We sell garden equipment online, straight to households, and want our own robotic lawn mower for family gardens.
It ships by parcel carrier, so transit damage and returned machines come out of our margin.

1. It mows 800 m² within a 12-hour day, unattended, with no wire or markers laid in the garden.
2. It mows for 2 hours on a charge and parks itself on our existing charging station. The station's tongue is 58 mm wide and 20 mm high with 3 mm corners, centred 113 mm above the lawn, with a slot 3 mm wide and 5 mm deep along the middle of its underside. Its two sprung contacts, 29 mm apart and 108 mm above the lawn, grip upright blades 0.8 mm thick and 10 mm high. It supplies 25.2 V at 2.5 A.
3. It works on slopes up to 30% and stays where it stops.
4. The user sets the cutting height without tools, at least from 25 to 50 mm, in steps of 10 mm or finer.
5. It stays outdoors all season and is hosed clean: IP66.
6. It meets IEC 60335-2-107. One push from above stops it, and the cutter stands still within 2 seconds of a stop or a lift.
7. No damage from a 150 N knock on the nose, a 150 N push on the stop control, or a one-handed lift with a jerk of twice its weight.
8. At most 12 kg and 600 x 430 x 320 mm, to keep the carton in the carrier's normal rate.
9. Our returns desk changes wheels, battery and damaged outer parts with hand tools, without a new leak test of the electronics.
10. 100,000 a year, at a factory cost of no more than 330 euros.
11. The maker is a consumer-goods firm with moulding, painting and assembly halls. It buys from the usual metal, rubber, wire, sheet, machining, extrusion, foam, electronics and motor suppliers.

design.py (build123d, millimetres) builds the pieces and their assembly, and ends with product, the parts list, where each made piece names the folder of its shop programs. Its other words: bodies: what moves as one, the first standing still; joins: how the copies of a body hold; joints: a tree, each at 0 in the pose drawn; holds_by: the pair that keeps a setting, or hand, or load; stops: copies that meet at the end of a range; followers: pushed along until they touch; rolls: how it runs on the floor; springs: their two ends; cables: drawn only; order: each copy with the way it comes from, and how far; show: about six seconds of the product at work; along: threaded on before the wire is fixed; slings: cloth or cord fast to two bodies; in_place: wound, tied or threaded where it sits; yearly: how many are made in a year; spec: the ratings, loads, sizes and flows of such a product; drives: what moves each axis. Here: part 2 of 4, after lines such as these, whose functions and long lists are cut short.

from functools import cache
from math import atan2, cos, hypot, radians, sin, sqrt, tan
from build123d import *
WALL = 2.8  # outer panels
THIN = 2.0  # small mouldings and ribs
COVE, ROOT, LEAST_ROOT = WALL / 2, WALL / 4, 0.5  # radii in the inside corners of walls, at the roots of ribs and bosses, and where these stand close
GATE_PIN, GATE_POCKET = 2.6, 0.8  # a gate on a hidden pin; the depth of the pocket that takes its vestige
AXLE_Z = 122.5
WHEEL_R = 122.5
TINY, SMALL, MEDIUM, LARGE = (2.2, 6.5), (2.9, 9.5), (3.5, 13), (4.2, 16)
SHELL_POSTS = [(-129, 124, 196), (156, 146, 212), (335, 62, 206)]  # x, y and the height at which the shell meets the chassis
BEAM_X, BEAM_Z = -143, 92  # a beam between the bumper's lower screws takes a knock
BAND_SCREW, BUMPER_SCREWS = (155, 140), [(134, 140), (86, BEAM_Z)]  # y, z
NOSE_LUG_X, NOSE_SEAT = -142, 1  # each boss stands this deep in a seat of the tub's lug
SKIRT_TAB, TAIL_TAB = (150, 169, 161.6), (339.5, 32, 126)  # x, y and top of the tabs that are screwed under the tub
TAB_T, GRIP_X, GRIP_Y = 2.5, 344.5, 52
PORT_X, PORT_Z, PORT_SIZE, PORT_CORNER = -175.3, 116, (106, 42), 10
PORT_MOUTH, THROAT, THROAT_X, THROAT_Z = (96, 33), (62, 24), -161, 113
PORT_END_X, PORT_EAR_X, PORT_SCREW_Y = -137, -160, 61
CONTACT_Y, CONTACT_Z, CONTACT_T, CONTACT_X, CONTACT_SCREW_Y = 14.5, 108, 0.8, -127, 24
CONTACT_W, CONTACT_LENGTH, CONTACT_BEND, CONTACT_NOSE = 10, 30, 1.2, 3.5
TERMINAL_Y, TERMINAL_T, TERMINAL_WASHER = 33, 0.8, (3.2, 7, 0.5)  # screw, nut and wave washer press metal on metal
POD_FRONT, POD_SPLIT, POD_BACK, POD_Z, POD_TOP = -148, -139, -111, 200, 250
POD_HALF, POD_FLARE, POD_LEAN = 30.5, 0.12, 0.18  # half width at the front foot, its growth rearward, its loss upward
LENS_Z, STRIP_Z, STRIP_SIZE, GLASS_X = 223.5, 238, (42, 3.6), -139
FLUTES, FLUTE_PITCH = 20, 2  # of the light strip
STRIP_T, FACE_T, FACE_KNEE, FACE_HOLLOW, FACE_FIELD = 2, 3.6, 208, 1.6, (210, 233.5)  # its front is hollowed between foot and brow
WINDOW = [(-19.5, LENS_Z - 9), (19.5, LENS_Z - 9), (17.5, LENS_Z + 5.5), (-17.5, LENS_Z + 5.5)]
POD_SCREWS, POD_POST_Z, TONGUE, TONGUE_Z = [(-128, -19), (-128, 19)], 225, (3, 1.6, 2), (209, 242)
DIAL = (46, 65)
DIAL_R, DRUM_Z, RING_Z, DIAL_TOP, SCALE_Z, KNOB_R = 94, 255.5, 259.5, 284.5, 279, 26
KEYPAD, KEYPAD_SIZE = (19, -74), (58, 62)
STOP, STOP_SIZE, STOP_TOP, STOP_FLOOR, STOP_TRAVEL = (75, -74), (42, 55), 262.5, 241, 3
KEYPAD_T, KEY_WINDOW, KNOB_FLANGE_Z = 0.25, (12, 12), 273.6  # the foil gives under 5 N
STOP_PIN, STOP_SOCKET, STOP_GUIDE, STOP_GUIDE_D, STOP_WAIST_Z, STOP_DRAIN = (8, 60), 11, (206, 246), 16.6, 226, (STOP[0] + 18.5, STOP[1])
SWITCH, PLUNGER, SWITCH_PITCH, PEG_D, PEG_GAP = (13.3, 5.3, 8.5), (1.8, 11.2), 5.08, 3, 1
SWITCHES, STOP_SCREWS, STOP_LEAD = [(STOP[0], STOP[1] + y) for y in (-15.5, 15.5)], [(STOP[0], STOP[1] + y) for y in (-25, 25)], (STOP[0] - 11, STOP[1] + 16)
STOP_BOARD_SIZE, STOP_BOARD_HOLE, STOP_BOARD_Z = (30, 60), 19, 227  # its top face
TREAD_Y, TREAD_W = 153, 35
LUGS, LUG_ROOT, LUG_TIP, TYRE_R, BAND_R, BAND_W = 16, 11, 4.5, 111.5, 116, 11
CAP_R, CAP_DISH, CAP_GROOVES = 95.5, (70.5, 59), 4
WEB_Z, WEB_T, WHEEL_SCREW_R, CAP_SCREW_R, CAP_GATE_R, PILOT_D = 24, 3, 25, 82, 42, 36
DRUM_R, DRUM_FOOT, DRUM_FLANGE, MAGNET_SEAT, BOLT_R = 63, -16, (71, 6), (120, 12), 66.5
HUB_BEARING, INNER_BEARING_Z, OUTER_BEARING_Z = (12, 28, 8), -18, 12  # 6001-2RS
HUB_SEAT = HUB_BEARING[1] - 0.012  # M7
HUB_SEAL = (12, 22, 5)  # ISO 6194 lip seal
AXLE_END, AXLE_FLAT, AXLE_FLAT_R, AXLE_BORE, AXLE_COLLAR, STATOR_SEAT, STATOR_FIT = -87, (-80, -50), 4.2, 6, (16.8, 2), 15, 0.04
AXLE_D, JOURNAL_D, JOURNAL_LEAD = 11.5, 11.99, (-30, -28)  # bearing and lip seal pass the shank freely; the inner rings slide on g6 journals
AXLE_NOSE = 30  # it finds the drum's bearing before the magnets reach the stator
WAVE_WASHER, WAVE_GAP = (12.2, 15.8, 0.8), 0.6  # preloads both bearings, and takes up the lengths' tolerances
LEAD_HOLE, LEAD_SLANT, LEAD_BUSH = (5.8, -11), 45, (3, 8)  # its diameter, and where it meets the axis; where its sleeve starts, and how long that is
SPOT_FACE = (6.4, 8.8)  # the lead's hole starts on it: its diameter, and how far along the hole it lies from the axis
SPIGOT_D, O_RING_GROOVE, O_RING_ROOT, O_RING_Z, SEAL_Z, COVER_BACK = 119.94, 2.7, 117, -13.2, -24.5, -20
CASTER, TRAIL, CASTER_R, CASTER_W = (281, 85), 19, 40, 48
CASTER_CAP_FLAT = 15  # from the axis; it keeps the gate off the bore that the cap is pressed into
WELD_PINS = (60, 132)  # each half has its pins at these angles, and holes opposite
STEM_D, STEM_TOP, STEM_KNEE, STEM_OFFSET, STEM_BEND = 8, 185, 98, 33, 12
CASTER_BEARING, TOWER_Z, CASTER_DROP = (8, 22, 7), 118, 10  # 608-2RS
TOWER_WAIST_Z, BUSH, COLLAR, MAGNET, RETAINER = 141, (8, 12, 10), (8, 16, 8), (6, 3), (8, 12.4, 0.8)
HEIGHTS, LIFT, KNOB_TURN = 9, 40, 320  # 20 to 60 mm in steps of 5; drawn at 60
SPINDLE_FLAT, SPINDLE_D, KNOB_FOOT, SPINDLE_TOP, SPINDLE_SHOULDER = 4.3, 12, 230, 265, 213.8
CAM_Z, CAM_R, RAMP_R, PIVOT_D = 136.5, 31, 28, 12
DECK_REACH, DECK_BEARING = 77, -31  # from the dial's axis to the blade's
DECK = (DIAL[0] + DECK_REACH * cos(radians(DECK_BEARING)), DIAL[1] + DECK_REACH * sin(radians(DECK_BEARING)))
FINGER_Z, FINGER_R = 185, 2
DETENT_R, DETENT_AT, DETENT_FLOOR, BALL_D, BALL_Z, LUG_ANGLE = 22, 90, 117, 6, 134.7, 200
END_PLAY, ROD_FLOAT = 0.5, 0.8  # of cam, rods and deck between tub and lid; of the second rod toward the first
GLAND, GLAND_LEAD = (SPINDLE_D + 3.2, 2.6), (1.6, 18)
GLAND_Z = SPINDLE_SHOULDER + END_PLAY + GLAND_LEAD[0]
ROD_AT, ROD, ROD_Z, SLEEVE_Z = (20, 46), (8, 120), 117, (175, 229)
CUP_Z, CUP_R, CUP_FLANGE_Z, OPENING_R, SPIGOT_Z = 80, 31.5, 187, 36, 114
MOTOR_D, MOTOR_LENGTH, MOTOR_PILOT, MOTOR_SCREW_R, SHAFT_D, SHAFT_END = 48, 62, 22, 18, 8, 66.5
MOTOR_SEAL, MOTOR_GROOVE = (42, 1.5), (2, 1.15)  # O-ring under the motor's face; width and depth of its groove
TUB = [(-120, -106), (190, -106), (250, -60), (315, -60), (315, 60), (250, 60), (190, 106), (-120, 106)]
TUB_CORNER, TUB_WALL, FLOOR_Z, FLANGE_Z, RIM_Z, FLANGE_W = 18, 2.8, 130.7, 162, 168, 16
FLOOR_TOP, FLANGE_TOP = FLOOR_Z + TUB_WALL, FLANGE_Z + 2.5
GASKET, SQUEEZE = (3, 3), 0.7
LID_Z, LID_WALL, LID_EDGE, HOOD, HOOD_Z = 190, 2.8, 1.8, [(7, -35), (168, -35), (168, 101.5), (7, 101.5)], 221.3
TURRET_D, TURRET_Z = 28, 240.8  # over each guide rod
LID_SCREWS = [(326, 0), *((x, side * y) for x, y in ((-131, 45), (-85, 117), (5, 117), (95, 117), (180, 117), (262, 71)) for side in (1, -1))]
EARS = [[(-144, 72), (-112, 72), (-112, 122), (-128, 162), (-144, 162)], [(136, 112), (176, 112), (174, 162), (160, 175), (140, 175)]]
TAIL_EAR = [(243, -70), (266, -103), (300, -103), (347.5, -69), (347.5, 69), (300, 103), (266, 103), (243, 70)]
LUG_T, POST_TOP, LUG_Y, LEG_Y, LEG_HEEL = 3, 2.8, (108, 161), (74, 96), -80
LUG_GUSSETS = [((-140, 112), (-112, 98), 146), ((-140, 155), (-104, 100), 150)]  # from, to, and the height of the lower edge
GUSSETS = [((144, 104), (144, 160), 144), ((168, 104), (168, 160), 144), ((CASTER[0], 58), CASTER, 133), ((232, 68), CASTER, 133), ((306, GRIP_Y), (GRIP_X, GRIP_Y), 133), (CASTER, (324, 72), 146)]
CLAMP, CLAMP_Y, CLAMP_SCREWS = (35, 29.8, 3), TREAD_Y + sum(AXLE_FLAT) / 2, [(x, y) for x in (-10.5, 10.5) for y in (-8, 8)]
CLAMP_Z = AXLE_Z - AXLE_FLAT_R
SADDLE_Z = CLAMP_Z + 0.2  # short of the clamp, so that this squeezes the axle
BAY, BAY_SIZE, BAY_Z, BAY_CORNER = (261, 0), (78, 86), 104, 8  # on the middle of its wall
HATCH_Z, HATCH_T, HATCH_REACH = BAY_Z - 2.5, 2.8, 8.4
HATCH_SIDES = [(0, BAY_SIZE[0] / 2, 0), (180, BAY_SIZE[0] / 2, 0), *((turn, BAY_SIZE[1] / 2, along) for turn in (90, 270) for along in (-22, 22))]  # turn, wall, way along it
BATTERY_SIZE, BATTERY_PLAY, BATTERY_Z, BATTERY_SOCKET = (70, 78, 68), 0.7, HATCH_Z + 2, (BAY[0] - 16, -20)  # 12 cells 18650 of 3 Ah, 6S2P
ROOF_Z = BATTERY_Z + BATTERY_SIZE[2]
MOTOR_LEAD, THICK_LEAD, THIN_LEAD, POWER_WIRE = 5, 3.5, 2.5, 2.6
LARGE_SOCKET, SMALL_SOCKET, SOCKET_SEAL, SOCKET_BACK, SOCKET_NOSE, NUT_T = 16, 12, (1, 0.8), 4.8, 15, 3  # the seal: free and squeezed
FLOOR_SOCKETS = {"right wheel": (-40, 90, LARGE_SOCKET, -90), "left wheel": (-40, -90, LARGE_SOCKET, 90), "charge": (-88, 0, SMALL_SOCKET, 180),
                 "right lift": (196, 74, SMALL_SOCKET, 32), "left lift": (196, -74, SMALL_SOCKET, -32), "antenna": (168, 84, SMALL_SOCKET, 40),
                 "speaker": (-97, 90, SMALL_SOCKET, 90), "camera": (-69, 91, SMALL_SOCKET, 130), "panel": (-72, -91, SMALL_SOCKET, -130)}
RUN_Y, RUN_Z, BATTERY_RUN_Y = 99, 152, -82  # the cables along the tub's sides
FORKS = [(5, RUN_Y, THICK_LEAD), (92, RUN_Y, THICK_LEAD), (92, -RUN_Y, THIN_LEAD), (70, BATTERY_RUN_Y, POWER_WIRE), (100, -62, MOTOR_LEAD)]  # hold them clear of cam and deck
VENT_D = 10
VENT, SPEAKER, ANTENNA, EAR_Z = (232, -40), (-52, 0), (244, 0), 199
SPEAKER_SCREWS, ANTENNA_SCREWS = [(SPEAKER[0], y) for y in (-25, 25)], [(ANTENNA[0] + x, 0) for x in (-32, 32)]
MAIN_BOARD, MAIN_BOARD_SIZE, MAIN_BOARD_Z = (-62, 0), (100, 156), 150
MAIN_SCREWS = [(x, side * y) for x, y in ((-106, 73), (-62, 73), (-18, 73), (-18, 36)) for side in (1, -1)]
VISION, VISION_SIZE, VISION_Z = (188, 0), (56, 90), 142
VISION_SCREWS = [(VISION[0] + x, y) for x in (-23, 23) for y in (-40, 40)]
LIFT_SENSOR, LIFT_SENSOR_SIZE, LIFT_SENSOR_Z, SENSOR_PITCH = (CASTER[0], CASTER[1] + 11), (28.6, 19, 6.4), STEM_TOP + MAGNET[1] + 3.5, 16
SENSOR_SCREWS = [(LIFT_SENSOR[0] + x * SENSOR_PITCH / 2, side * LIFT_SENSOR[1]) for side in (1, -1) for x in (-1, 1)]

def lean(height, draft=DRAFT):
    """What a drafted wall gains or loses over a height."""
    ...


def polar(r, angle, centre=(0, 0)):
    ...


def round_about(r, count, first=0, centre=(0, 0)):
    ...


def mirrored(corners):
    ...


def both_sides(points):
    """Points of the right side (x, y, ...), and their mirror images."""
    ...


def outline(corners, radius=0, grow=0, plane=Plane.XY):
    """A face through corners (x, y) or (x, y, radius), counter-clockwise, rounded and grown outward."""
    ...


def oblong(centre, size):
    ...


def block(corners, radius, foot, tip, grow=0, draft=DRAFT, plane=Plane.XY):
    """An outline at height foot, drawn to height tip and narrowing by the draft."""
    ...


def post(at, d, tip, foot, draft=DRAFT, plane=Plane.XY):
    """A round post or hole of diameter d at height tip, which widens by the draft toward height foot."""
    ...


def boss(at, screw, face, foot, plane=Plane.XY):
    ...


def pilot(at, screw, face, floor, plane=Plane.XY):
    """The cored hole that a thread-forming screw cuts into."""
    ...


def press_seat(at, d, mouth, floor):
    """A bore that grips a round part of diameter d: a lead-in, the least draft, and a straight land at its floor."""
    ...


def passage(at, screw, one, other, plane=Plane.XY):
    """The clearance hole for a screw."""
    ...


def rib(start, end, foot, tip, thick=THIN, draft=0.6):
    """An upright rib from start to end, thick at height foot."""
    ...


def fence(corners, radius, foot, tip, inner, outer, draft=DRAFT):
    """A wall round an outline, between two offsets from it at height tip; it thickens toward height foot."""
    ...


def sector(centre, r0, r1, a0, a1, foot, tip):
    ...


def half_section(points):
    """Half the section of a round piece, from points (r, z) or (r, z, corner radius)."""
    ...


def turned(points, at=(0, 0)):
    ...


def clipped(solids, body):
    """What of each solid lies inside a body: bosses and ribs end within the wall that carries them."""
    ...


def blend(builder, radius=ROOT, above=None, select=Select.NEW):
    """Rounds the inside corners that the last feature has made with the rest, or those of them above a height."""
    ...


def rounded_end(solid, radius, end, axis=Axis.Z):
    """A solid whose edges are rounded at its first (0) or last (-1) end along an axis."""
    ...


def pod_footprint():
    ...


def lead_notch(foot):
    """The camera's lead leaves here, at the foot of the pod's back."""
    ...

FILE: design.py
def make_knob():
    top, floor, flange = SCALE_Z, SCALE_Z - 12, KNOB_FLANGE_Z
    with BuildPart() as knob:
        # a dish whose flange lies under the scale ring
        revolve(half_section([(0, floor - THIN), (KNOB_R - 3, floor - THIN, 3), (KNOB_R - 0.5, flange), (KNOB_R + 3, flange), (KNOB_R + 3, flange + 1.9), (KNOB_R + 0.1, flange + 1.9),
                              (KNOB_R, top), (KNOB_R - 1.8, top), (KNOB_R - 4.5, floor, 2), (0, floor)]), Axis.Z)
        grip = block(oblong((0, 0), (48, 11)), 2, floor - 1, DIAL_TOP + 0.5, draft=1.5)
        add(grip.chamfer(1, None, grip.edges().group_by(Axis.Z)[-1]))
        add([block(oblong((x, 0), (11, 6)), 1, floor - 3, DIAL_TOP + 0.5 - WALL, draft=1) for x in (-15, 15)], mode=Mode.SUBTRACT)
        add(block(oblong((-0.2, 0), (8.8, 6)), 1, floor - 3, DIAL_TOP + 0.5 - WALL, draft=1), mode=Mode.SUBTRACT)
        add(turned([(SPINDLE_D / 2 + 0.1, KNOB_FOOT), (SPINDLE_D / 2 + 3.1, KNOB_FOOT), (SPINDLE_D / 2 + 3.45, floor - 1), (SPINDLE_D / 2 - 0.28, floor - 1)]))
        key = [(SPINDLE_FLAT + 0.4, KNOB_FOOT + 1), (6.6, KNOB_FOOT + 1), (6.6, floor - 1), (SPINDLE_FLAT + 0.05, floor - 1)]
        add(block(key, 0, -4.6, 4.6, draft=0, plane=Plane.XZ))  # bears on the spindle's flat
    return knob.part


def make_keypad():
    """A smoked foil over keys and display."""
    with BuildPart() as foil:
        extrude(outline(oblong((0, 0), KEYPAD_SIZE), 4), KEYPAD_T)
    return foil.part


def make_stop_button():
    foot, ceiling = STOP_FLOOR + STOP_TRAVEL, STOP_TOP - THIN
    with BuildPart() as button:
        add(block(oblong((0, 0), STOP_SIZE), 6, foot, STOP_TOP))
        chamfer(button.edges().group_by(Axis.Z)[-1], 3)
        room = block(oblong((0, 0), STOP_SIZE), 6, foot, ceiling, -THIN)
        add(room.chamfer(2.2, None, room.edges().group_by(Axis.Z)[-1]), mode=Mode.SUBTRACT)
        add(post((0, 0), STOP_PIN[0] + 4, ceiling - STOP_SOCKET, STOP_TOP - 1))
        add(press_seat((0, 0), STOP_PIN[0], ceiling - STOP_SOCKET, ceiling), mode=Mode.SUBTRACT)
        add([post((x - STOP[0], y - STOP[1]), PEG_D, STOP_BOARD_Z + PLUNGER[1] + PEG_GAP, STOP_TOP - 1, 0.55) for x, y in SWITCHES])
    return button.part


# ---------------------------------------------------------------- camera pod and charging port
@cache
def pod_body(depth):
    """The pod's wedge at a depth under its outside; rooms run on below its foot."""
    side = [(POD_FRONT - 9, POD_Z - depth), (POD_BACK - depth, POD_Z - depth), (POD_BACK - 0.4 - depth, 226 - depth / 4), (-124 - depth * 0.7, POD_TOP + 1 - depth, 6 - depth),
            (POD_FRONT - 9, POD_TOP - 3.5 - depth)]
    body = block(side, 0, -40, 40, draft=0, plane=Plane.XZ) & block(pod_footprint(), 0, POD_Z - depth, 260, -depth + lean(depth))
    for hand in (1, -1):
        flank = Plane((POD_FRONT, hand * (POD_HALF - depth), 204), z_dir=(POD_FLARE, -hand, -POD_LEAN))
        body = body.split(flank, keep=Keep.TOP)
        if depth:  # the inside leans down to the foot, for the mould to shut on
            body = body.split(Plane((POD_FRONT, hand * (POD_HALF - depth - 0.25), POD_Z), z_dir=(POD_FLARE, -hand, -lean(1, 3.5))), keep=Keep.TOP)
    return body


def pod_seam():
    return Plane((POD_SPLIT, 0, POD_TOP), z_dir=(1, 0, -lean(1)))


def make_camera_pod():
    with BuildPart() as pod:
        add(pod_body(0))
        add(pod_body(THIN), mode=Mode.SUBTRACT)
        add(clipped([boss(at, SMALL, POD_POST_Z, POD_TOP) for at in POD_SCREWS], pod_body(THIN / 2)))
        split(bisect_by=pod_seam(), keep=Keep.TOP)
        add([lead_notch(POD_Z - 1), *(pilot(at, SMALL, POD_POST_Z, POD_TOP - 2.5) for at in POD_SCREWS)], mode=Mode.SUBTRACT)
    return pod.part


def seam_half_width(z):
    return POD_HALF + POD_FLARE * (POD_SPLIT - POD_FRONT) - POD_LEAN * (z - 204)


def face_outline():
    """The pod's section at its seam, as (y, z)."""
    half, top = seam_half_width, POD_TOP - 1.4
    return [(-half(204), POD_Z, 0), (half(204), POD_Z, 0), (half(FACE_KNEE), FACE_KNEE, 0), (half(top), top, 3), (-half(top), top, 3), (-half(FACE_KNEE), FACE_KNEE, 0)]


def face_tongues():
    """Where the tongues stand that locate the face in the pod for welding, as (y, z)"""
    return [(side * (seam_half_width(z) - THIN - 0.2 - TONGUE[0] / 2), z) for z in TONGUE_Z for side in (1, -1)]


def make_camera_face():
    (foot, brow), floor = FACE_FIELD, POD_FRONT + FACE_HOLLOW
    hollow = [(POD_FRONT - 0.1, foot - 1.5), (floor, foot + 1, 2), (floor, brow - 1, 2), (POD_FRONT - 0.1, brow + 1.5)]
    with BuildPart() as face:
        add(block(face_outline(), 0, POD_SPLIT, POD_FRONT, draft=7, plane=Plane.YZ))
        chamfer(face.edges().group_by(Axis.X)[0], 1.5)
        add(block(hollow, 0, -40, 40, draft=0, plane=Plane.XZ), mode=Mode.SUBTRACT)
        room = [(y, z, 2 * THIN if z != FACE_KNEE else 0) for y, z, _ in face_outline()]
        add(rounded_end(block(room, 0, POD_SPLIT, POD_FRONT + FACE_T, -THIN, 7, Plane.YZ), THIN / 2, 0, Axis.X), mode=Mode.SUBTRACT)
        add(block(WINDOW, 3, POD_FRONT, POD_FRONT + FACE_T + 0.5, draft=0, plane=Plane.YZ), mode=Mode.SUBTRACT)
        add(block(oblong((0, STRIP_Z), STRIP_SIZE), 1.5, POD_FRONT - 1, POD_FRONT + STRIP_T, 0.1, 0, Plane.YZ), mode=Mode.SUBTRACT)
        add(block(oblong((0, STRIP_Z), STRIP_SIZE), 1.5, POD_FRONT, POD_FRONT + FACE_T + 0.5, -0.8, 0, Plane.YZ), mode=Mode.SUBTRACT)
        split(bisect_by=pod_seam(), keep=Keep.BOTTOM)
        add([block(oblong(at, TONGUE[:2]), 0, POD_FRONT + FACE_T - 0.5, POD_SPLIT + TONGUE[2], draft=0.6, plane=Plane.YZ) for at in face_tongues()])
    return face.part


def make_light_strip():
    with BuildPart() as strip:
        extrude(outline(oblong((0, 0), STRIP_SIZE), 1.5), STRIP_T)
        with BuildSketch(Plane.XZ):
            with GridLocations(FLUTE_PITCH, 0, FLUTES, 1):
                Polygon((-0.6, 0), (0.6, 0), (0, 0.3), align=None)
        extrude(amount=STRIP_SIZE[1], both=True, mode=Mode.SUBTRACT)
    return strip.part


def loft_between(one, x_one, grow_one, other, x_other, grow_other, radius=3):
    """A funnel along x between two rounded outlines."""
    return Solid.make_loft([outline(c, radius, grow, Plane.YZ.offset(x)).outer_wire() for c, x, grow in ((one, x_one, grow_one), (other, x_other, grow_other))], ruled=True)


def port_room(grow):
    """Funnel and tunnel of the charging port."""
    mouth, throat = oblong((0, PORT_Z), PORT_MOUTH), oblong((0, THROAT_Z), THROAT)
    funnel = loft_between(mouth, PORT_X + 2 + grow * 1.2, grow * 0.5, throat, THROAT_X + grow * 0.4, grow, 6)
    return funnel.fuse(rounded_end(block(throat, 6, THROAT_X + grow * 0.4, PORT_END_X + grow, grow, plane=Plane.YZ), THIN / 2 + grow, -1, Axis.X))


def make_charging_port():
    bezel = oblong((0, PORT_Z), PORT_SIZE)
    with BuildPart() as port:
        add(block(bezel, PORT_CORNER, PORT_EAR_X, PORT_X + 0.8, 0.2, plane=Plane.YZ))
        add(rounded_end(block(bezel, PORT_CORNER, PORT_EAR_X, PORT_X + 4.4, 0.2 - THIN, plane=Plane.YZ), ROOT, 0, Axis.X), mode=Mode.SUBTRACT)
        add(port_room(THIN))
        for side in (1, -1):
            add(block(oblong((side * (PORT_SCREW_Y - 2), PORT_Z), (14, 12)), 2, PORT_EAR_X, PORT_EAR_X - THIN, draft=0, plane=Plane.YZ))
            add(boss((side * CONTACT_SCREW_Y, CONTACT_Z), SMALL, CONTACT_X, PORT_END_X + 1, Plane.YZ))
            blend(port)
        add([port_room(0), block(oblong((0, PORT_Z), PORT_MOUTH), 6, PORT_X, PORT_X + 2, draft=0, plane=Plane.YZ)], mode=Mode.SUBTRACT)
        add(block(oblong((0, THROAT_Z - THROAT[1] / 2 + 1.5), (2.4, 5)), 0, PORT_END_X + 1, THROAT_X + 2, plane=Plane.YZ))  # the rib that centres the dock's tongue
        for side in (1, -1):
            add(passage((side * PORT_SCREW_Y, PORT_Z), SMALL, PORT_EAR_X - 3, PORT_EAR_X + 1, Plane.YZ), mode=Mode.SUBTRACT)
            add(pilot((side * CONTACT_SCREW_Y, CONTACT_Z), SMALL, CONTACT_X, PORT_END_X + 0.9, Plane.YZ), mode=Mode.SUBTRACT)
            add(block(oblong((side * CONTACT_Y, CONTACT_Z), (CONTACT_T + 0.4, CONTACT_W + 0.4)), 0, PORT_END_X - 1, PORT_END_X + 3, draft=0, plane=Plane.YZ), mode=Mode.SUBTRACT)
    return port.part


# ---------------------------------------------------------------- drive wheel
def rim_line():
    """The outside of the wheel's rim, which the tread is moulded on, as (r, z)."""
    return [(TYRE_R - 3.5, 3), (TYRE_R - 2.5, TREAD_W / 2), (TYRE_R - 3.5, TREAD_W - 3)]


def lug(outward):
    """One lug, from the middle of the tread to its outer or inner face; its corner is cut back."""
    middle, face = TREAD_W / 2, TREAD_W if outward else 0
    way = 1 if outward else -1
    root = TYRE_R - 2
    flare = (LUG_ROOT - LUG_TIP) / 2 * (WHEEL_R - root) / (WHEEL_R - TYRE_R - 0.5)
    tooth = block([(root, -LUG_TIP / 2 - flare), (WHEEL_R, -LUG_TIP / 2, 0.8), (WHEEL_R, LUG_TIP / 2, 0.8), (root, LUG_TIP / 2 + flare)], 0, middle, face)
    corner = [(WHEEL_R - 4, face + way * 0.01), (WHEEL_R + 1, face - way * 7), (WHEEL_R + 1, face + way * 0.01)]
    return tooth - block(corner, 0, -10, 10, draft=0, plane=Plane.XZ)


def make_tyre():
    middle, edge = TREAD_W / 2, BAND_W / 2
    tread = [(TYRE_R, 0), (TYRE_R + 1, middle - edge - 1.5), (BAND_R - 0.3, middle - edge), (BAND_R, middle), (BAND_R - 0.3, middle + edge), (TYRE_R + 1, middle + edge + 1.5), (TYRE_R, TREAD_W)]
    with BuildPart() as tyre:
        revolve(half_section([(105.5, 3), (105.4, 0), *tread, (CAP_R + 0.3, TREAD_W), (CAP_R + 0.4, TREAD_W - 3), *rim_line()[::-1]]), Axis.Z)
        for outward in (True, False):  # two rows, half a pitch apart
            add([lug(outward).rotate(Axis.Z, 360 * (k + (0 if outward else 0.5)) / LUGS) for k in range(LUGS)])
        revolve(half_section([(100, 3), *rim_line(), (100, TREAD_W - 3)]), Axis.Z, mode=Mode.SUBTRACT)
    return tyre.part


def make_wheel_core():
    face = TREAD_W - 3
    with BuildPart() as core:
        revolve(half_section([(PILOT_D / 2 + 0.1, WEB_Z), (90.5, WEB_Z, COVE + WEB_T), (93.5, face - 3, COVE), (104.6, face - 3, COVE), (105.1, 3), *rim_line(), (91.5, face, WEB_T),
                              (88.5, WEB_Z + WEB_T, COVE), (PILOT_D / 2 + 0.1, WEB_Z + WEB_T)]), Axis.Z)
        revolve(half_section([(DRUM_R + 1.6, 8), (DRUM_R + 3.4, 8), (DRUM_R + 3.7, WEB_Z + 1), (DRUM_R + 1.3, WEB_Z + 1)]), Axis.Z)
        blend(core, 1)
        spokes = [rib(polar(DRUM_R + 2.5, a), polar(107, a), face - 1, 8, 2.4) for a in range(15, 360, 30)]
        add(clipped(spokes, turned([(0, 0), (110, 0), (110, face - 1.5), (92.5, face - 1.5), (89.5, WEB_Z + 1.5), (0, WEB_Z + 1.5)])))
        blend(core)
        add([post(at, 2 * GATE_PIN, WEB_Z + WEB_T - GATE_POCKET, WEB_Z + WEB_T + 1, 10) for at in round_about(CAP_GATE_R, 4)], mode=Mode.SUBTRACT)  # for the cover's gate
        with BuildSketch(Plane.XY.offset(WEB_Z)):
            with PolarLocations(WHEEL_SCREW_R, 4):
                Circle(4.5 / 2)
            with PolarLocations(CAP_SCREW_R, 4):
                Circle(3.4 / 2)
        extrude(amount=WEB_T, mode=Mode.SUBTRACT)
    return core.part


def cap_line(depth):
    """The wheel cover's face at a depth under its outside, from the rim to the middle."""
    z = TREAD_W - depth
    return [(CAP_R - depth * 0.9, z + 0.2), (83, z + 1.7, 150), (CAP_DISH[0] + depth * 0.3, z + 2.5, 3), (CAP_DISH[1] + 2.5, z - 1.3, 2), (CAP_DISH[1] - depth * 0.6, z - 1.3),
            (CAP_DISH[1] - 0.8 - depth * 0.6, z + 1.2, 0.8), (30, z + 2.5, 400), (0, z + 2.5)]


def make_wheel_cover():
    with BuildPart() as cover:
        revolve(half_section([(CAP_R - 1.8, TREAD_W - 3), (CAP_R + 0.1, TREAD_W - 3), *cap_line(0), *cap_line(THIN)[::-1]]), Axis.Z)
        add([boss(at, SMALL, WEB_Z + WEB_T, TREAD_W + 0.4) for at in round_about(CAP_SCREW_R, 4)])
        add(post((CAP_GATE_R, 0), GATE_PIN, WEB_Z + WEB_T, TREAD_W + 1))  # the melt enters here
        add([pilot(at, SMALL, WEB_Z + WEB_T, TREAD_W - 0.6) for at in round_about(CAP_SCREW_R, 4)], mode=Mode.SUBTRACT)
        groove = block([(74, TREAD_W + 1.5), (CAP_R + 1, TREAD_W - 0.6), (CAP_R + 1, TREAD_W + 4), (74, TREAD_W + 4)], 0, -1.1, 1.1, draft=0, plane=Plane.XZ)
        add([groove.rotate(Axis.Z, 360 * (k + 0.375) / CAP_GROOVES) for k in range(CAP_GROOVES)], mode=Mode.SUBTRACT)
    return cover.part


# ---------------------------------------------------------------- caster
def make_caster_half():
    """Two of these are welded rim to rim; z runs outward from the seam."""
    side, r = CASTER_W / 2, CASTER_R
    seat, shoulder = CASTER_BEARING[1] / 2, side - 5 - CASTER_BEARING[2]
    with BuildPart() as half:
        revolve(half_section([(r - 3.5, 0), (r, 0), (r - 0.4, 7), (r - 1.5, 13.6), (r - 2.3, 13.8), (r - 2.4, 14.8), (r - 4.6, side - 1.5, 5), (15.6, side), (15.5, side - 5), (7.7, side - 5),
                              (7.6, shoulder), (7.4, 0), (10, 0), (10.3, shoulder - 2.8), (seat + 2.7, shoulder - 2.8), (seat + 2.9, side - 7.8), (18.2, side - 7.8),
                              (18.4, side - 3), (r - 7.2, side - 4.3, 3), (r - 4.6, 12)]), Axis.Z)
        add(press_seat((0, 0), CASTER_BEARING[1], side - 5, shoulder), mode=Mode.SUBTRACT)
        sipe = block(oblong((r, 0), (2, 1.9)), 0, 13, -1, draft=0.8)
        add([sipe.rotate(Axis.Z, a) for a in range(0, 360, 24)], mode=Mode.SUBTRACT)
        add([post(polar(r - 1.8, a), 1.5, -2, 0.5) for a in WELD_PINS])
        add([post(polar(r - 1.8, -a), 1.65, 2.3, -0.5) for a in WELD_PINS], mode=Mode.SUBTRACT)
    return half.part


def make_caster_cap():
    with BuildPart() as cap:
        revolve(half_section([(13.7, 0), (15.52, 0), (15.62, 5), (7, 5), (7, 3.2), (13.6, 3.2)]), Axis.Z)
        split(bisect_by=Plane((CASTER_CAP_FLAT, 0, 5), z_dir=(-1, 0, lean(1))))
    return cap.part


def stem_corners():
    """Down the swivel axis, out over the wheel, down its side and through it."""
    return [Vector(0, 0, STEM_TOP), Vector(0, 0, STEM_KNEE), Vector(9, STEM_OFFSET, STEM_KNEE - 12), Vector(TRAIL, STEM_OFFSET, CASTER_R), Vector(TRAIL, -CASTER_W / 2 + 2, CASTER_R)]


def make_caster_stem():
    corners, path, start = stem_corners(), [], stem_corners()[0]
    for a, b, c in zip(corners, corners[1:], corners[2:]):
        before, after = (b - a).normalized(), (c - b).normalized()
        reach = STEM_BEND * tan(radians(before.get_angle(after)) / 2)
        path += [Edge.make_line(start, b - before * reach), Edge.make_tangent_arc(b - before * reach, before, b + after * reach)]
        start = b + after * reach
    with BuildPart() as stem:
        with BuildSketch(Plane.XY.offset(STEM_TOP)):
            Circle(STEM_D / 2)
        sweep(path=Wire([*path, Edge.make_line(start, corners[-1])]))
    return stem.part

# ---------------------------------------------------------------- hub motor
def drum_casting(stock=0.0):
    """The motor's drum; stock is left where it is bored and faced."""
    bore, depth = MAGNET_SEAT[0] / 2 - stock, MAGNET_SEAT[1]
    seat, shoulder, slope = HUB_SEAT / 2 - stock, OUTER_BEARING_Z + HUB_BEARING[2] - stock, stock * 0.9
    foot, lead, top = DRUM_FOOT - stock, 0.01 if stock else 0.5, WEB_Z + WEB_T
    with BuildPart() as drum:
        revolve(half_section([(bore + lead, foot), (DRUM_FLANGE[0], foot), (DRUM_FLANGE[0] - 0.25, DRUM_FOOT + DRUM_FLANGE[1], 0.8), (DRUM_R + 0.6, DRUM_FOOT + DRUM_FLANGE[1], 1),
                              (DRUM_R - 0.2, WEB_Z, 3), (PILOT_D / 2, WEB_Z), (PILOT_D / 2 - 0.2, top, 0.8), (13.4, top), (13.2, AXLE_NOSE + 3.6, 1.5),
                              (0, AXLE_NOSE + 3.6), (0, AXLE_NOSE + 0.8), (10.4, AXLE_NOSE + 0.8, 1), (11, shoulder),
                              (seat - slope * 0.5, shoulder), (seat, OUTER_BEARING_Z + lead), (seat + lead, OUTER_BEARING_Z), (17.4, OUTER_BEARING_Z), (18, WEB_Z - 2.8, 1.5),
                              (57.6, WEB_Z - 2.8, 1.5), (58.2, depth - stock), (bore - slope * 1.3, depth - stock), (bore, foot + lead)]), Axis.Z)
        add([post(at, 9, 11, WEB_Z - 1, 3) for at in round_about(WHEEL_SCREW_R, 4)])
        add([rib(polar(16, a), polar(60.5, a), WEB_Z - 1, WEB_Z - 7, 3, 3) for a in range(0, 360, 90)])
    return drum.part


def make_motor_drum():
    with BuildPart() as drum:
        add(drum_casting())
        add([post(at, 3, DRUM_FOOT, DRUM_FOOT + DRUM_FLANGE[1], 0) for at in round_about(BOLT_R, 6, 30)], mode=Mode.SUBTRACT)  # M3
        add([turned([(0, WEB_Z - 11.5), (1.65, WEB_Z - 10.5), (1.65, WEB_Z - 8.5), (2, WEB_Z - 8.5), (2, WEB_Z), (0, WEB_Z)], at) for at in round_about(WHEEL_SCREW_R, 4)], mode=Mode.SUBTRACT)  # M4
    return drum.part


def make_motor_cover(stock=0.0):
    """The drum's inner end; stock is left where it is turned."""
    spigot, seat, seal, slope = SPIGOT_D / 2 + stock, HUB_SEAT / 2 - stock, HUB_SEAL[1] / 2 - stock, stock * 0.7
    face, top, lead = DRUM_FOOT + stock, INNER_BEARING_Z + HUB_BEARING[2], 0.01 if stock else 0.5
    groove = [] if stock else [(r, O_RING_Z + k * O_RING_GROOVE / 2) for r, k in ((spigot, -1), (O_RING_ROOT / 2, -1), (O_RING_ROOT / 2, 1), (spigot, 1))]
    with BuildPart() as cover:
        revolve(half_section([(8, SEAL_Z - 2.5), (14.4, SEAL_Z - 2.5, 1), (15, COVER_BACK, 1.5), (DRUM_FLANGE[0] - 0.15, COVER_BACK, 0.8), (DRUM_FLANGE[0], face), (spigot + slope, face), *groove,
                              (spigot, top - lead), (spigot - lead, top), (56.4, top), (55.9, COVER_BACK + 2.8, 1.5), (17.9, COVER_BACK + 2.8, 1.5), (17.4, top), (seat + lead, top),
                              (seat, top - lead), (seat - slope, INNER_BEARING_Z + stock), (seal, INNER_BEARING_Z + stock), (seal - slope, SEAL_Z + stock), (8.2, SEAL_Z + stock)]), Axis.Z)
        add([post(at, 3.4, DRUM_FOOT + 1, COVER_BACK - 0.1, 1) for at in round_about(BOLT_R, 6, 30)], mode=Mode.SUBTRACT)
    return cover.part


def make_axle():
    """Hollow for the motor's lead; the flat under the clamp takes the motor's torque."""
    r, journal, collar, seat = AXLE_D / 2, JOURNAL_D / 2, AXLE_COLLAR[0] / 2, (STATOR_SEAT + STATOR_FIT) / 2
    inner, outer = INNER_BEARING_Z + HUB_BEARING[2], OUTER_BEARING_Z - WAVE_GAP
    with BuildPart() as axle:
        revolve(half_section([(AXLE_BORE / 2, AXLE_END), (r - 0.8, AXLE_END), (r, AXLE_END + 0.8), (r, JOURNAL_LEAD[0]), (journal, JOURNAL_LEAD[1]), (journal, inner), (collar, inner),
                              (collar, AXLE_COLLAR[1]), (seat, AXLE_COLLAR[1]), (seat, outer - 0.3), (seat - 0.3, outer), (journal, outer), (journal, AXLE_NOSE - 0.8),
                              (journal - 0.8, AXLE_NOSE), (AXLE_BORE / 2, AXLE_NOSE)]), Axis.Z)
        with Locations((0, AXLE_FLAT_R, AXLE_FLAT[0])):
            Box(AXLE_D, 3, AXLE_FLAT[1] - AXLE_FLAT[0], align=(Align.CENTER, Align.MIN, Align.MIN), mode=Mode.SUBTRACT)
        with Locations(Pos(0, 0, LEAD_HOLE[1]) * Rot(-LEAD_SLANT, 0, 0)):  # slanted, so that the lead bends at three diameters
            Cylinder(LEAD_HOLE[0] / 2, 18, align=(Align.CENTER, Align.CENTER, Align.MIN), mode=Mode.SUBTRACT)
            with Locations((0, 0, SPOT_FACE[1])):
                Cylinder(SPOT_FACE[0] / 2, 9, align=(Align.CENTER, Align.CENTER, Align.MIN), mode=Mode.SUBTRACT)
    return axle.part


def make_stator():
    """Frameless stator: 24 wound teeth on a spider, with its Hall board."""
    with BuildPart() as stator:
        revolve(half_section([(STATOR_SEAT / 2, AXLE_COLLAR[1]), (32, AXLE_COLLAR[1]), (32, -8), (52, -8), (52, 10), (32, 10), (32, 6), (12, 6), (12, 11), (STATOR_SEAT / 2, 11)]), Axis.Z)
        with BuildSketch(Plane.XY.offset(-8)):
            with PolarLocations(51, 24, 7.5):
                Rectangle(4, 2)
        extrude(amount=18, mode=Mode.SUBTRACT)
        with BuildSketch(Plane.XY.offset(-12)):
            with PolarLocations(42.5, 24):
                Rectangle(14, 8)
        extrude(amount=26)
        add(sector((0, 0), 37, 52, 62, 118, -13.6, -12))
    return stator.part


def make_rotor():
    """Frameless rotor: 28 magnets in a steel ring."""
    with BuildPart() as rotor:
        revolve(half_section([(52.6, -8), (MAGNET_SEAT[0] / 2 - 0.04, -8), (MAGNET_SEAT[0] / 2 - 0.04, MAGNET_SEAT[1]), (52.6, MAGNET_SEAT[1])]), Axis.Z)
        with BuildSketch(Plane.XY.offset(-8)):
            with PolarLocations(53.5, 28):
                Rectangle(4, 1.2)
        extrude(amount=20, mode=Mode.SUBTRACT)
    return rotor.part


def make_axle_clamp():
    with BuildPart() as clamp:
        with BuildSketch():
            RectangleRounded(CLAMP[0], CLAMP[1], 3)
            with Locations(*CLAMP_SCREWS):
                Circle(2, mode=Mode.SUBTRACT)
        extrude(amount=CLAMP[2])
    return clamp.part


# ---------------------------------------------------------------- chassis
def rod_places():
    return [polar(ROD_AT[1], DECK_BEARING + turn, polar(-ROD_AT[0], DECK_BEARING, DECK)) for turn in (90, -90)]


def rod_sockets(floor, mouth):
    """The first rod is located; the second floats toward it, so that the deck can't bind."""
    (first, second), d = rod_places(), ROD[0] + 0.15
    slot = block(oblong((0, 0), (d, d + ROD_FLOAT)), ROD[0] / 2, mouth, floor, lean(mouth - floor, 0.55), 0.55)
    return [post(first, d, floor, mouth, 0.55), Pos(*second) * Rot(0, 0, DECK_BEARING) * slot]


def cable_fork(x, y, d):
    top, foot = RUN_Z + 9, RUN_Z - THICK_LEAD / 2
    slot = block([(y - d / 2, foot, 1), (y + d / 2, foot, 1), (y + d / 2 + 0.12, top - 1, 0), (y + d / 2 + 0.8, top + 0.1, 0), (y - d / 2 - 0.8, top + 0.1, 0), (y - d / 2 - 0.12, top - 1, 0)],
                 0, x - 2, x + 2, draft=0, plane=Plane.YZ)
    return rib((x, y - 5), (x, y + 5), FLOOR_TOP - 1, top, 2.4) - slot


def tub_body(depth):
    return rounded_end(block(TUB, TUB_CORNER, FLANGE_Z + 1 + 6 * depth, FLOOR_Z + depth, -depth + lean(6 * depth, 1.5), 1.5), COVE, 0)


def post_room(x, y, z, depth):
    """A hollow post under the shell, at a depth under its outside."""
    return post((x, y), 13.6 - 2 * depth, z - (POST_TOP if depth else 0), FLANGE_Z + 1 - 2 * depth)


def lug_plate(x, y0, y1, z, foot):
    """A plate that hangs from an ear; at height z it is LUG_T thick, about x."""
    return rib((x, y0), (x, y1), FLANGE_Z + 1, foot, LUG_T + 2 * lean(FLANGE_Z + 1 - z, 0.55), 0.55)


def nose_lugs():
    """On the right side: the lug for nose band and bumper, and the leg for the bumper's foot, with its gusset."""
    x, y, foot = NOSE_LUG_X + LUG_T / 2, LEG_Y[0] + 2.5, BEAM_Z - 7
    slope = block([(x, foot), (LEG_HEEL, foot), (LEG_HEEL, FLOOR_Z + 1), (x, foot + 3)], 0, -y - 3, 3 - y, draft=0, plane=Plane.XZ)
    gusset = rib((x, y), (LEG_HEEL, y), FLANGE_Z + 1, foot + 1, 3.2, 0.55) - slope
    return [lug_plate(x, *LUG_Y, BAND_SCREW[1], BAND_SCREW[1] - 7), lug_plate(x, *LEG_Y, BEAM_Z, foot), gusset]


def gussets(start, end, foot):
    """A rib under the right ears, and its twin under the left."""
    return [rib(a, b, FLANGE_Z + 1, foot, 2.4) for a, b in zip(both_sides([start]), both_sides([end]))]


def saddle_ribs(half, *rows):
    """The ribs that each axle lies in, by their places along it from the middle of its clamp."""
    return [rib((-half, side * (CLAMP_Y + y)), (half, side * (CLAMP_Y + y)), FLOOR_Z + 1, SADDLE_Z, 3) for y in rows for side in (1, -1)]


def nose_seats():
    """Closed holes for the nose's screws, each with a tapered seat for its boss."""
    floor = NOSE_LUG_X + NOSE_SEAT
    return [post((side * y, z), 2.2 * MEDIUM[0] + 0.3, floor, floor - 6, 15, Plane.YZ).fuse(post((side * y, z), MEDIUM[0] + 0.5, floor + 3, floor - 1, 1, Plane.YZ))
            for y, z in (BAND_SCREW, *BUMPER_SCREWS) for side in (1, -1)]


def hatch_sides():
    """A place on the bay's wall for each of the hatch's screws; x points outward."""
    return [Pos(*BAY) * Rot(0, 0, turn) * Pos(wall, along) for turn, wall, along in HATCH_SIDES]


def hatch_screws():
    return [tuple((place * Pos(HATCH_REACH, 0)).position)[:2] for place in hatch_sides()]


def hatch_columns(depth):
    """The hollow columns on the bay's wall that carry the hatch's inserts, at a depth under their outside."""
    wall, reach, half = depth * 0.9, HATCH_REACH + 4.9 - depth, 5.8 - depth
    column = block([(wall, -half), (reach, -half, 4 - depth), (reach, half, 4 - depth), (wall, half)], depth / 2, FLOOR_Z + 1 + 2 * depth, BAY_Z + 2 + 3 * depth, draft=0.6)
    return [place * (rounded_end(column, LEAST_ROOT, 0) if depth else column) for place in hatch_sides()]


def bay_room(grow):
    """The battery's room, grown into its walls and roof."""
    return rounded_end(block(oblong(BAY, BAY_SIZE), BAY_CORNER, BAY_Z - 1, ROOF_Z + grow, grow - 0.9, 0.6), COVE + grow, -1)


def battery_stops():
    """Ribs from the bay's wall to the battery's four sides; their lower ends lead it in."""
    stops = []
    for turn in (0, 90, 180, 270):
        pack, wall = (size[turn // 90 % 2] / 2 for size in (BATTERY_SIZE, BAY_SIZE))
        lead_in = block([(pack, ROOF_Z - 41), (wall, ROOF_Z - 41), (pack, ROOF_Z - 25)], 0, -3, 3, draft=0, plane=Plane.XZ)
        stop = rib((pack + BATTERY_PLAY, 0), (wall, 0), ROOF_Z + 1, ROOF_Z - 40, 2.2) - lead_in
        stops += [Pos(*BAY) * Rot(0, 0, turn) * Pos(0, along) * stop for along in (-20, 20)]
    return stops


def make_tub():
    bay, detent = oblong(BAY, BAY_SIZE), polar(DETENT_R, DETENT_AT, DIAL)
    casters, posts = both_sides([CASTER]), both_sides(SHELL_POSTS)
    tabs = both_sides([SKIRT_TAB, TAIL_TAB])
    clamp_screws = both_sides([(x, CLAMP_Y + y) for x, y in CLAMP_SCREWS])
    under, over = FLOOR_Z + 1, FLOOR_TOP - 1
    with BuildPart() as tub:
        # body, flange and ears, with the gasket's groove
        add([tub_body(0), block(TUB, TUB_CORNER, FLANGE_Z, FLANGE_TOP, FLANGE_W, 0)])
        blend(tub, COVE)
        add([block(TAIL_EAR, 6, FLANGE_Z, FLANGE_TOP, draft=0) - tub_body(0), *(block(corners, 0, FLANGE_Z, FLANGE_TOP, draft=0) for ear in EARS for corners in (ear, mirrored(ear)))])
        add([block(TUB, TUB_CORNER, FLANGE_TOP, RIM_Z), fence(TUB, TUB_CORNER, FLANGE_TOP, RIM_Z, GASKET[0] + 0.7, GASKET[0] + 2.5)])
        add([post(at, 9, RIM_Z, FLANGE_TOP) for at in LID_SCREWS])
        add([post(at, 8.6, FLANGE_Z - 9.5, FLANGE_Z + 1) for at in LID_SCREWS])
        blend(tub, LEAST_ROOT)
        # posts for the shell, lugs for nose and skirt, caster towers and their gussets
        add([post_room(*place, 0) for place in posts])
        blend(tub)
        add([boss((x, y), MEDIUM, z, FLANGE_Z + 1) for x, y, top in both_sides([SKIRT_TAB]) for z in (top, FLANGE_Z + 13)])
        add([part for lug in nose_lugs() for part in (lug, lug.mirror(Plane.XZ))] + [part for gusset in LUG_GUSSETS for part in gussets(*gusset)])
        blend(tub)
        grip = lug_plate(GRIP_X, -GRIP_Y - 2, GRIP_Y + 2, TAIL_TAB[2], TAIL_TAB[2] + 3)  # the mower is carried by it
        add([grip, *(boss((x, y), MEDIUM, z, FLANGE_Z + 1) for x, y, z in both_sides([TAIL_TAB]))])
        blend(tub)
        add([post(at, 17.6, TOWER_Z, FLANGE_Z + 1) for at in casters] + [post(at, 7.4, LIFT_SENSOR_Z, FLANGE_Z + 1) for at in SENSOR_SCREWS])
        blend(tub)
        for start, end, foot in GUSSETS:
            add(gussets(start, end, foot))
            blend(tub, LEAST_ROOT, above=foot + 1)
        add(tub_body(TUB_WALL), mode=Mode.SUBTRACT)
        # below the floor: battery bay, axle saddles, the bellows' spigot, sockets for rods and detent
        add([block(bay, BAY_CORNER, under, BAY_Z, 0.9 + lean(under - BAY_Z, 0.6), 0.6), rounded_end(block(bay, BAY_CORNER, over, ROOF_Z + TUB_WALL, 1.4, 0.6), COVE + 2, -1)])
        blend(tub, COVE)
        add(hatch_columns(0))
        blend(tub)
        add([post(at, 8.4, HATCH_Z, BAY_Z + 3, 0.6) for at in hatch_screws()])
        add(bay_room(0), mode=Mode.SUBTRACT)
        add(battery_stops())
        cheek, row = CLAMP_SCREWS[-1]
        cheeks = [rib((x, side * (CLAMP_Y - 14.5)), (x, side * (CLAMP_Y + 14.5)), under, SADDLE_Z, 2.6) for x in (-cheek, cheek) for side in (1, -1)]
        add([boss(at, MEDIUM, SADDLE_Z, under) for at in clamp_screws] + cheeks + saddle_ribs(cheek + 1, -row, 0, row))
        blend(tub)
        add(saddle_ribs(cheek + 2.5, -15.5, 15.5))
        add([post(DECK, 2 * OPENING_R + 5, SPIGOT_Z, under, 0.6), post(DECK, 2 * OPENING_R + 5, FLOOR_TOP + 6, over)])
        blend(tub, COVE)
        add([post(at, 14, ROD_Z - 3, under) for at in rod_places()] + [post(detent, 10.6, DETENT_FLOOR - 2.5, under)])
        blend(tub)
        # above the floor: stops, the cam's pivot, bosses for the boards, cable forks, ribs
        add([post(at, 13, SLEEVE_Z[0] - LIFT - END_PLAY, over) for at in rod_places()] + [post(detent, 10.6, CAM_Z - 0.4, over)])
        add([post(DIAL, 15, CAM_Z, over), post(DIAL, PIVOT_D - 0.5, CAM_Z + 12, CAM_Z - 1, 0.6), sector(DIAL, CAM_R + 1.2, CAM_R + 4.7, LUG_ANGLE - 20, LUG_ANGLE, over, CAM_Z + 4)])
        add([boss(at, SMALL, MAIN_BOARD_Z, over) for at in MAIN_SCREWS] + [boss(at, SMALL, VISION_Z, over) for at in VISION_SCREWS])
        blend(tub)
        add([rib(a, b, over, FLOOR_TOP + 6, 2.2) for a, b in (((20, -104), (20, 20)), ((156, -104), (156, 104)), ((20, -62), (156, -62)), ((100, 78), (100, 104)))])
        blend(tub)
        add([cable_fork(*fork) for fork in FORKS])
        blend(tub)
        # holes
        add([post_room(*place, 2.2) for place in posts] + [passage((x, y), LARGE, z - 4, z + 1) for x, y, z in posts], mode=Mode.SUBTRACT)
        add([post(at, 11, TOWER_WAIST_Z, end, 0.6) for at in casters for end in (TOWER_Z, FLANGE_TOP)], mode=Mode.SUBTRACT)
        add([press_seat(at, BUSH[1], end, end + way * (BUSH[2] - 0.8)) for at in casters for end, way in ((TOWER_Z, 1), (FLANGE_TOP, -1))], mode=Mode.SUBTRACT)
        add(post(DECK, 2 * OPENING_R, SPIGOT_Z - 1, FLOOR_TOP + 7, 0.6), mode=Mode.SUBTRACT)
        saddle = [(-AXLE_D / 2 - 0.15, CLAMP_Z - 1, 0), (AXLE_D / 2 + 0.15, CLAMP_Z - 1, 0), (AXLE_D / 2 + 0.02, AXLE_Z + AXLE_D / 2, AXLE_D / 2), (-AXLE_D / 2 - 0.02, AXLE_Z + AXLE_D / 2, AXLE_D / 2)]
        add([block(saddle, 0, side * (CLAMP_Y - 19), side * (CLAMP_Y + 19), draft=0, plane=Plane.XZ) for side in (1, -1)], mode=Mode.SUBTRACT)
        add(rod_sockets(ROD_Z, CAM_Z) + [post(detent, BALL_D + 0.3, DETENT_FLOOR, CAM_Z, 0.5)], mode=Mode.SUBTRACT)
        add([post((x, y), d + 0.3, FLOOR_Z - 1, FLOOR_TOP + 1, 0) for x, y, d, _ in FLOOR_SOCKETS.values()], mode=Mode.SUBTRACT)
        add([post(BATTERY_SOCKET, LARGE_SOCKET + 0.3, ROOF_Z - 1, ROOF_Z + 4, 0), *nose_seats()], mode=Mode.SUBTRACT)
        add([post(at, 5, BAY_Z - 3, BAY_Z + 6, 0) for at in hatch_screws()], mode=Mode.SUBTRACT)  # M4 inserts
        add([pilot(at, LARGE, RIM_Z, RIM_Z - 14) for at in LID_SCREWS] + [pilot((x, y), MEDIUM, z, z + 11.6) for x, y, z in tabs], mode=Mode.SUBTRACT)
        add([pilot(at, MEDIUM, SADDLE_Z, CLAMP_Z + 12) for at in clamp_screws], mode=Mode.SUBTRACT)
        add([pilot(at, SMALL, z, floor) for places, z, floor in ((MAIN_SCREWS, MAIN_BOARD_Z, over), (VISION_SCREWS, VISION_Z, over), (SENSOR_SCREWS, LIFT_SENSOR_Z, LIFT_SENSOR_Z - 8)) for at in places], mode=Mode.SUBTRACT)
        # tall bosses are cored from their far side
        add(hatch_columns(2.2) + [post((x, y), 3.4, z + 14, FLANGE_TOP + 1) for x, y, z in both_sides([TAIL_TAB])], mode=Mode.SUBTRACT)
        add([post(at, 3.2, LIFT_SENSOR_Z - 10.5, FLANGE_Z - 1) for at in SENSOR_SCREWS] + [post(DIAL, 7, FLOOR_TOP, CAM_Z + 13)], mode=Mode.SUBTRACT)
    return tub.part


def lid_body(depth):
    low = block(TUB, TUB_CORNER, RIM_Z + 1 - 2 * depth, LID_Z - depth, -depth + lean(2 * depth, 3), 3)
    hood, turrets = block(HOOD, 22, LID_Z - 4, HOOD_Z - depth, -depth, 2), [post(at, TURRET_D - 2 * depth, TURRET_Z - depth, HOOD_Z - 4) for at in rod_places()]
    with BuildPart() as body:
        add([rounded_end(solid, LID_EDGE - depth / 7, -1) for solid in (low, hood, *turrets)])
        blend(body, COVE)
    return body.part


def make_lid():
    ceiling, seal_z = HOOD_Z - LID_WALL, SPINDLE_SHOULDER + END_PLAY
    with BuildPart() as lid:
        add([lid_body(0), block(TUB, TUB_CORNER, RIM_Z, RIM_Z + LID_WALL, FLANGE_W, 0)])
        blend(lid, COVE)
        add(lid_body(LID_WALL), mode=Mode.SUBTRACT)
        add(fence(TUB, TUB_CORNER, RIM_Z, FLANGE_TOP + GASKET[1] - SQUEEZE, 0.85, GASKET[0] - 0.25, 0))  # the tongue that presses the gasket
        add([post(at, 13.6, SLEEVE_Z[1] + 2 * END_PLAY, TURRET_Z - 1) for at in rod_places()] + [post(DIAL, 20, seal_z, ceiling + 1), post(DIAL, 17, HOOD_Z + 3, ceiling + 1)])
        blend(lid)
        add([boss(at, SMALL, EAR_Z, LID_Z - 1) for at in SPEAKER_SCREWS + ANTENNA_SCREWS])
        blend(lid)
        add([rib(a, b, LID_Z - 1, LID_Z + 3.5, 2.2) for a, b in (((20, -100), (20, -33)), ((90, -100), (90, -33)), ((160, -100), (160, -33)), ((166, 72), (225, 72)), ((166, -72), (225, -72)))])
        add(rod_sockets(ROD_Z + ROD[1] + END_PLAY, SLEEVE_Z[1]), mode=Mode.SUBTRACT)
        # the spindle's journal, and the O-ring's seat behind its lead-in (ISO 3601-2)
        seat, mouth, floor = GLAND[0] / 2, GLAND[0] / 2 + lean(*GLAND_LEAD), GLAND_Z + GLAND[1]
        gland = [(0, seal_z - 1), (mouth + 0.4, seal_z - 1), (mouth + 0.4, seal_z), (mouth, seal_z, 0.2), (seat, GLAND_Z, 1), (seat, floor), (0, floor)]
        add([post(DIAL, SPINDLE_D + 0.4, seal_z, HOOD_Z + 4, 0), turned(gland, DIAL)], mode=Mode.SUBTRACT)
        add([passage(at, LARGE, RIM_Z - 1, RIM_Z + 4) for at in LID_SCREWS] + [pilot(at, SMALL, EAR_Z, EAR_Z - 8.5) for at in SPEAKER_SCREWS + ANTENNA_SCREWS], mode=Mode.SUBTRACT)
        add(post(VENT, VENT_D, LID_Z - 4, LID_Z + 1, 0), mode=Mode.SUBTRACT)
    return lid.part


def make_lid_gasket():
    with BuildPart() as gasket:
        add(fence(TUB, TUB_CORNER, FLANGE_TOP, FLANGE_TOP + GASKET[1], 0.3, 0.3 + GASKET[0], 0))
    return gasket.part


def make_hatch():
    bay, top = oblong(BAY, BAY_SIZE), HATCH_Z
    with BuildPart() as hatch:
        add(block(bay, BAY_CORNER, top - HATCH_T, top, 4.5, 0))
        add([place * block(oblong((HATCH_REACH - 3, 0), (17, 11)), 5, top - HATCH_T, top, draft=0) for place in hatch_sides()])
        add([fence(bay, BAY_CORNER, top, top + 3, inner, inner + 1.4) for inner in (-GASKET[0] / 2 - 1.7, GASKET[0] / 2 + 0.3)])
        add(fence(bay, BAY_CORNER, top - 1, top - HATCH_T - 5, -1, 1))  # keeps the gasket pressed between the screws
        add([rib((BAY[0] + x, -BAY_SIZE[1] / 2), (BAY[0] + x, BAY_SIZE[1] / 2), top - 1, top - HATCH_T - 4, 2.2) for _, _, x in HATCH_SIDES[-2:]])
        add(rib((BAY[0] - BAY_SIZE[0] / 2, 0), (BAY[0] + BAY_SIZE[0] / 2, 0), top - 1, top - HATCH_T - 4, 2.2))
        add([post(at, 4.5, top - 3, top + 1, 0) for at in hatch_screws()], mode=Mode.SUBTRACT)
    return hatch.part


def make_hatch_gasket():
    with BuildPart() as gasket:
        add(fence(oblong(BAY, BAY_SIZE), BAY_CORNER, HATCH_Z, BAY_Z + SQUEEZE, -GASKET[0] / 2, GASKET[0] / 2, 0))
    return gasket.part


def make_contact():
    """A blade along -x with a lead-in nose, and a foot along +y: one screw holds it on the port, another takes the lead."""
    t, r, foot = CONTACT_T, CONTACT_BEND, TERMINAL_Y - CONTACT_Y
    with BuildPart() as contact:
        with BuildSketch(Plane.XY.offset(-CONTACT_W / 2)):
            add(outline([(-CONTACT_LENGTH, -t / 2, 0), (t, -t / 2, r + t), (t, foot + 5, 0), (0, foot + 5, 0), (0, t / 2, r), (-CONTACT_LENGTH, t / 2, 0)]))
        extrude(amount=CONTACT_W)
        chamfer(contact.edges().filter_by(Axis.Y).group_by(Axis.X)[0], CONTACT_NOSE)
        add([passage((y - CONTACT_Y, 0), SMALL, -1, 2, Plane.YZ) for y in (CONTACT_SCREW_Y, TERMINAL_Y)], mode=Mode.SUBTRACT)
    return contact.part


# ---------------------------------------------------------------- cutting height
def ramp_height(angle):
    """The cam's ramp at an angle from the finger; it sinks by the lift over the knob's turn."""
    slope = LIFT / radians(KNOB_TURN) / (RAMP_R - 1.3)
    return FINGER_Z - FINGER_R * hypot(1, slope) - 0.02 + LIFT * angle / KNOB_TURN


def make_height_cam():
    top, plate, collar = ramp_height(12), CAM_Z + 3, GLAND[0] / 2 - 0.3
    with BuildPart() as cam:
        revolve(half_section([(PIVOT_D / 2, CAM_Z), (CAM_R, CAM_Z), (CAM_R - 0.1, plate), (RAMP_R + 1.75, plate), (RAMP_R + 1.2, top), (RAMP_R - 1.2, top), (RAMP_R - 1.75, plate), (9.5, plate),
                              (8.8, SPINDLE_SHOULDER), (collar + 0.05, SPINDLE_SHOULDER), (collar, GLAND_Z), (SPINDLE_D / 2 + 0.04, GLAND_Z), (SPINDLE_D / 2 - 0.45, SPINDLE_TOP - 1),
                              (SPINDLE_D / 2 - 1.2, SPINDLE_TOP), (0, SPINDLE_TOP), (0, SPINDLE_TOP - 2.5), (2.2, SPINDLE_TOP - 2.5), (3.2, SPINDLE_SHOULDER - 3), (5.35, SPINDLE_SHOULDER - 5)]), Axis.Z)
        frames = [Plane((0, 0, ramp_height(a)), x_dir=(*polar(1, DECK_BEARING + a), 0), z_dir=(*polar(1, DECK_BEARING + a - 90), -lean(1))) for a in range(-KNOB_TURN - 12, 9, 10)]
        loft([outline(oblong((RAMP_R, 30), (8, 60)), plane=frame) for frame in frames], mode=Mode.SUBTRACT)
        add(sector((0, 0), CAM_R - 1, CAM_R + 4, LUG_ANGLE, LUG_ANGLE + 360 - KNOB_TURN - 20, CAM_Z, plate))  # meets the tub's stop at both ends
        flat = SPINDLE_FLAT
        add(block([(flat + 0.3, KNOB_FOOT - 2), (9, KNOB_FOOT - 2), (9, SPINDLE_TOP + 1), (flat - 0.08, SPINDLE_TOP + 1)], 0, -8, 8, draft=0, plane=Plane.XZ), mode=Mode.SUBTRACT)
        apex = BALL_Z + BALL_D / 2 / sin(radians(50)) + 0.02
        dimple = [(0, CAM_Z), ((apex - CAM_Z) * tan(radians(50)), CAM_Z), ((apex - CAM_Z - 1.4) * tan(radians(50)), CAM_Z + 1.4), (0, CAM_Z + 1.4)]
        add([turned(dimple, at) for at in round_about(DETENT_R, HEIGHTS, DETENT_AT)], mode=Mode.SUBTRACT)
    return cam.part


def cup_radius(z):
    return CUP_R + lean(z - CUP_Z, 0.8)


def make_motor_cup():
    """Holds the blade motor and slides on two rods, in four bushes; its finger, along x, rides on the cam."""
    flange, top, rods = CUP_FLANGE_Z, CUP_FLANGE_Z + 13, both_sides([ROD_AT])
    ends, wing = [(SLEEVE_Z[0] + 1, 1), (SLEEVE_Z[1] - 1, -1)], [(-36, -20), (ROD_AT[0] - 4, -ROD_AT[1] - 16), (ROD_AT[0] + 13, -ROD_AT[1] - 6), (43, -14)]
    with BuildPart() as cup:
        revolve(half_section([(0, CUP_Z), (CUP_R, CUP_Z), (cup_radius(flange + 1), flange + 1), (cup_radius(flange) - 0.2, top), (0, top)]), Axis.Z)
        add(block([*wing, *mirrored(wing)], 8, flange, flange + 3, draft=0))
        blend(cup, 1.2)
        add([post(at, 16.6, end, flange + 1.5) for at in rods for end, _ in ends])
        blend(cup, 1.2)
        add([rib((0.62 * x, 0.62 * y), (0.92 * x, 0.92 * y), flange + 1.5, z, 2.6) for x, y in rods for z in (top, SLEEVE_Z[0] + 6)])
        blend(cup, LEAST_ROOT)
        finger = [(-FINGER_R, FINGER_Z - FINGER_R, FINGER_R - 0.02), (FINGER_R, FINGER_Z - FINGER_R, FINGER_R - 0.02), (FINGER_R, flange + 1.5, 0), (FINGER_R - 0.3, top, 0), (0.3 - FINGER_R, top, 0), (-FINGER_R, flange + 1.5, 0)]
        add(block(finger, 0, 31, DECK_REACH - RAMP_R + 5, draft=0, plane=Plane.YZ))
        blend(cup)
        revolve(half_section([(0, CUP_Z + 3), (CUP_R - 2.5, CUP_Z + 3, 1.5), (cup_radius(top) - 2.5, top), (0, top)]), Axis.Z, mode=Mode.SUBTRACT)
        r, (wide, deep) = MOTOR_SEAL[0] / 2, MOTOR_GROOVE
        revolve(half_section(oblong((r + wide / 2, CUP_Z + 3), (wide, 2 * deep))), Axis.Z, mode=Mode.SUBTRACT)
        add(block(oblong((-32, 0), (12, 12)), 0, top + 1, flange + 3, draft=3), mode=Mode.SUBTRACT)  # the motor's lead leaves here
        add([post(at, 11, flange + 1.5, end, 0.6) for at in rods for end, _ in ends], mode=Mode.SUBTRACT)
        add([press_seat(at, BUSH[1], end, end + way * (BUSH[2] - 0.8)) for at in rods for end, way in ends], mode=Mode.SUBTRACT)
        add([post((0, 0), MOTOR_PILOT + 0.2, CUP_Z - 1, CUP_Z + 4, 0), *(post(at, 4.5, CUP_Z - 1, CUP_Z + 4, 0) for at in round_about(MOTOR_SCREW_R, 4, 45))], mode=Mode.SUBTRACT)
    return cup.part
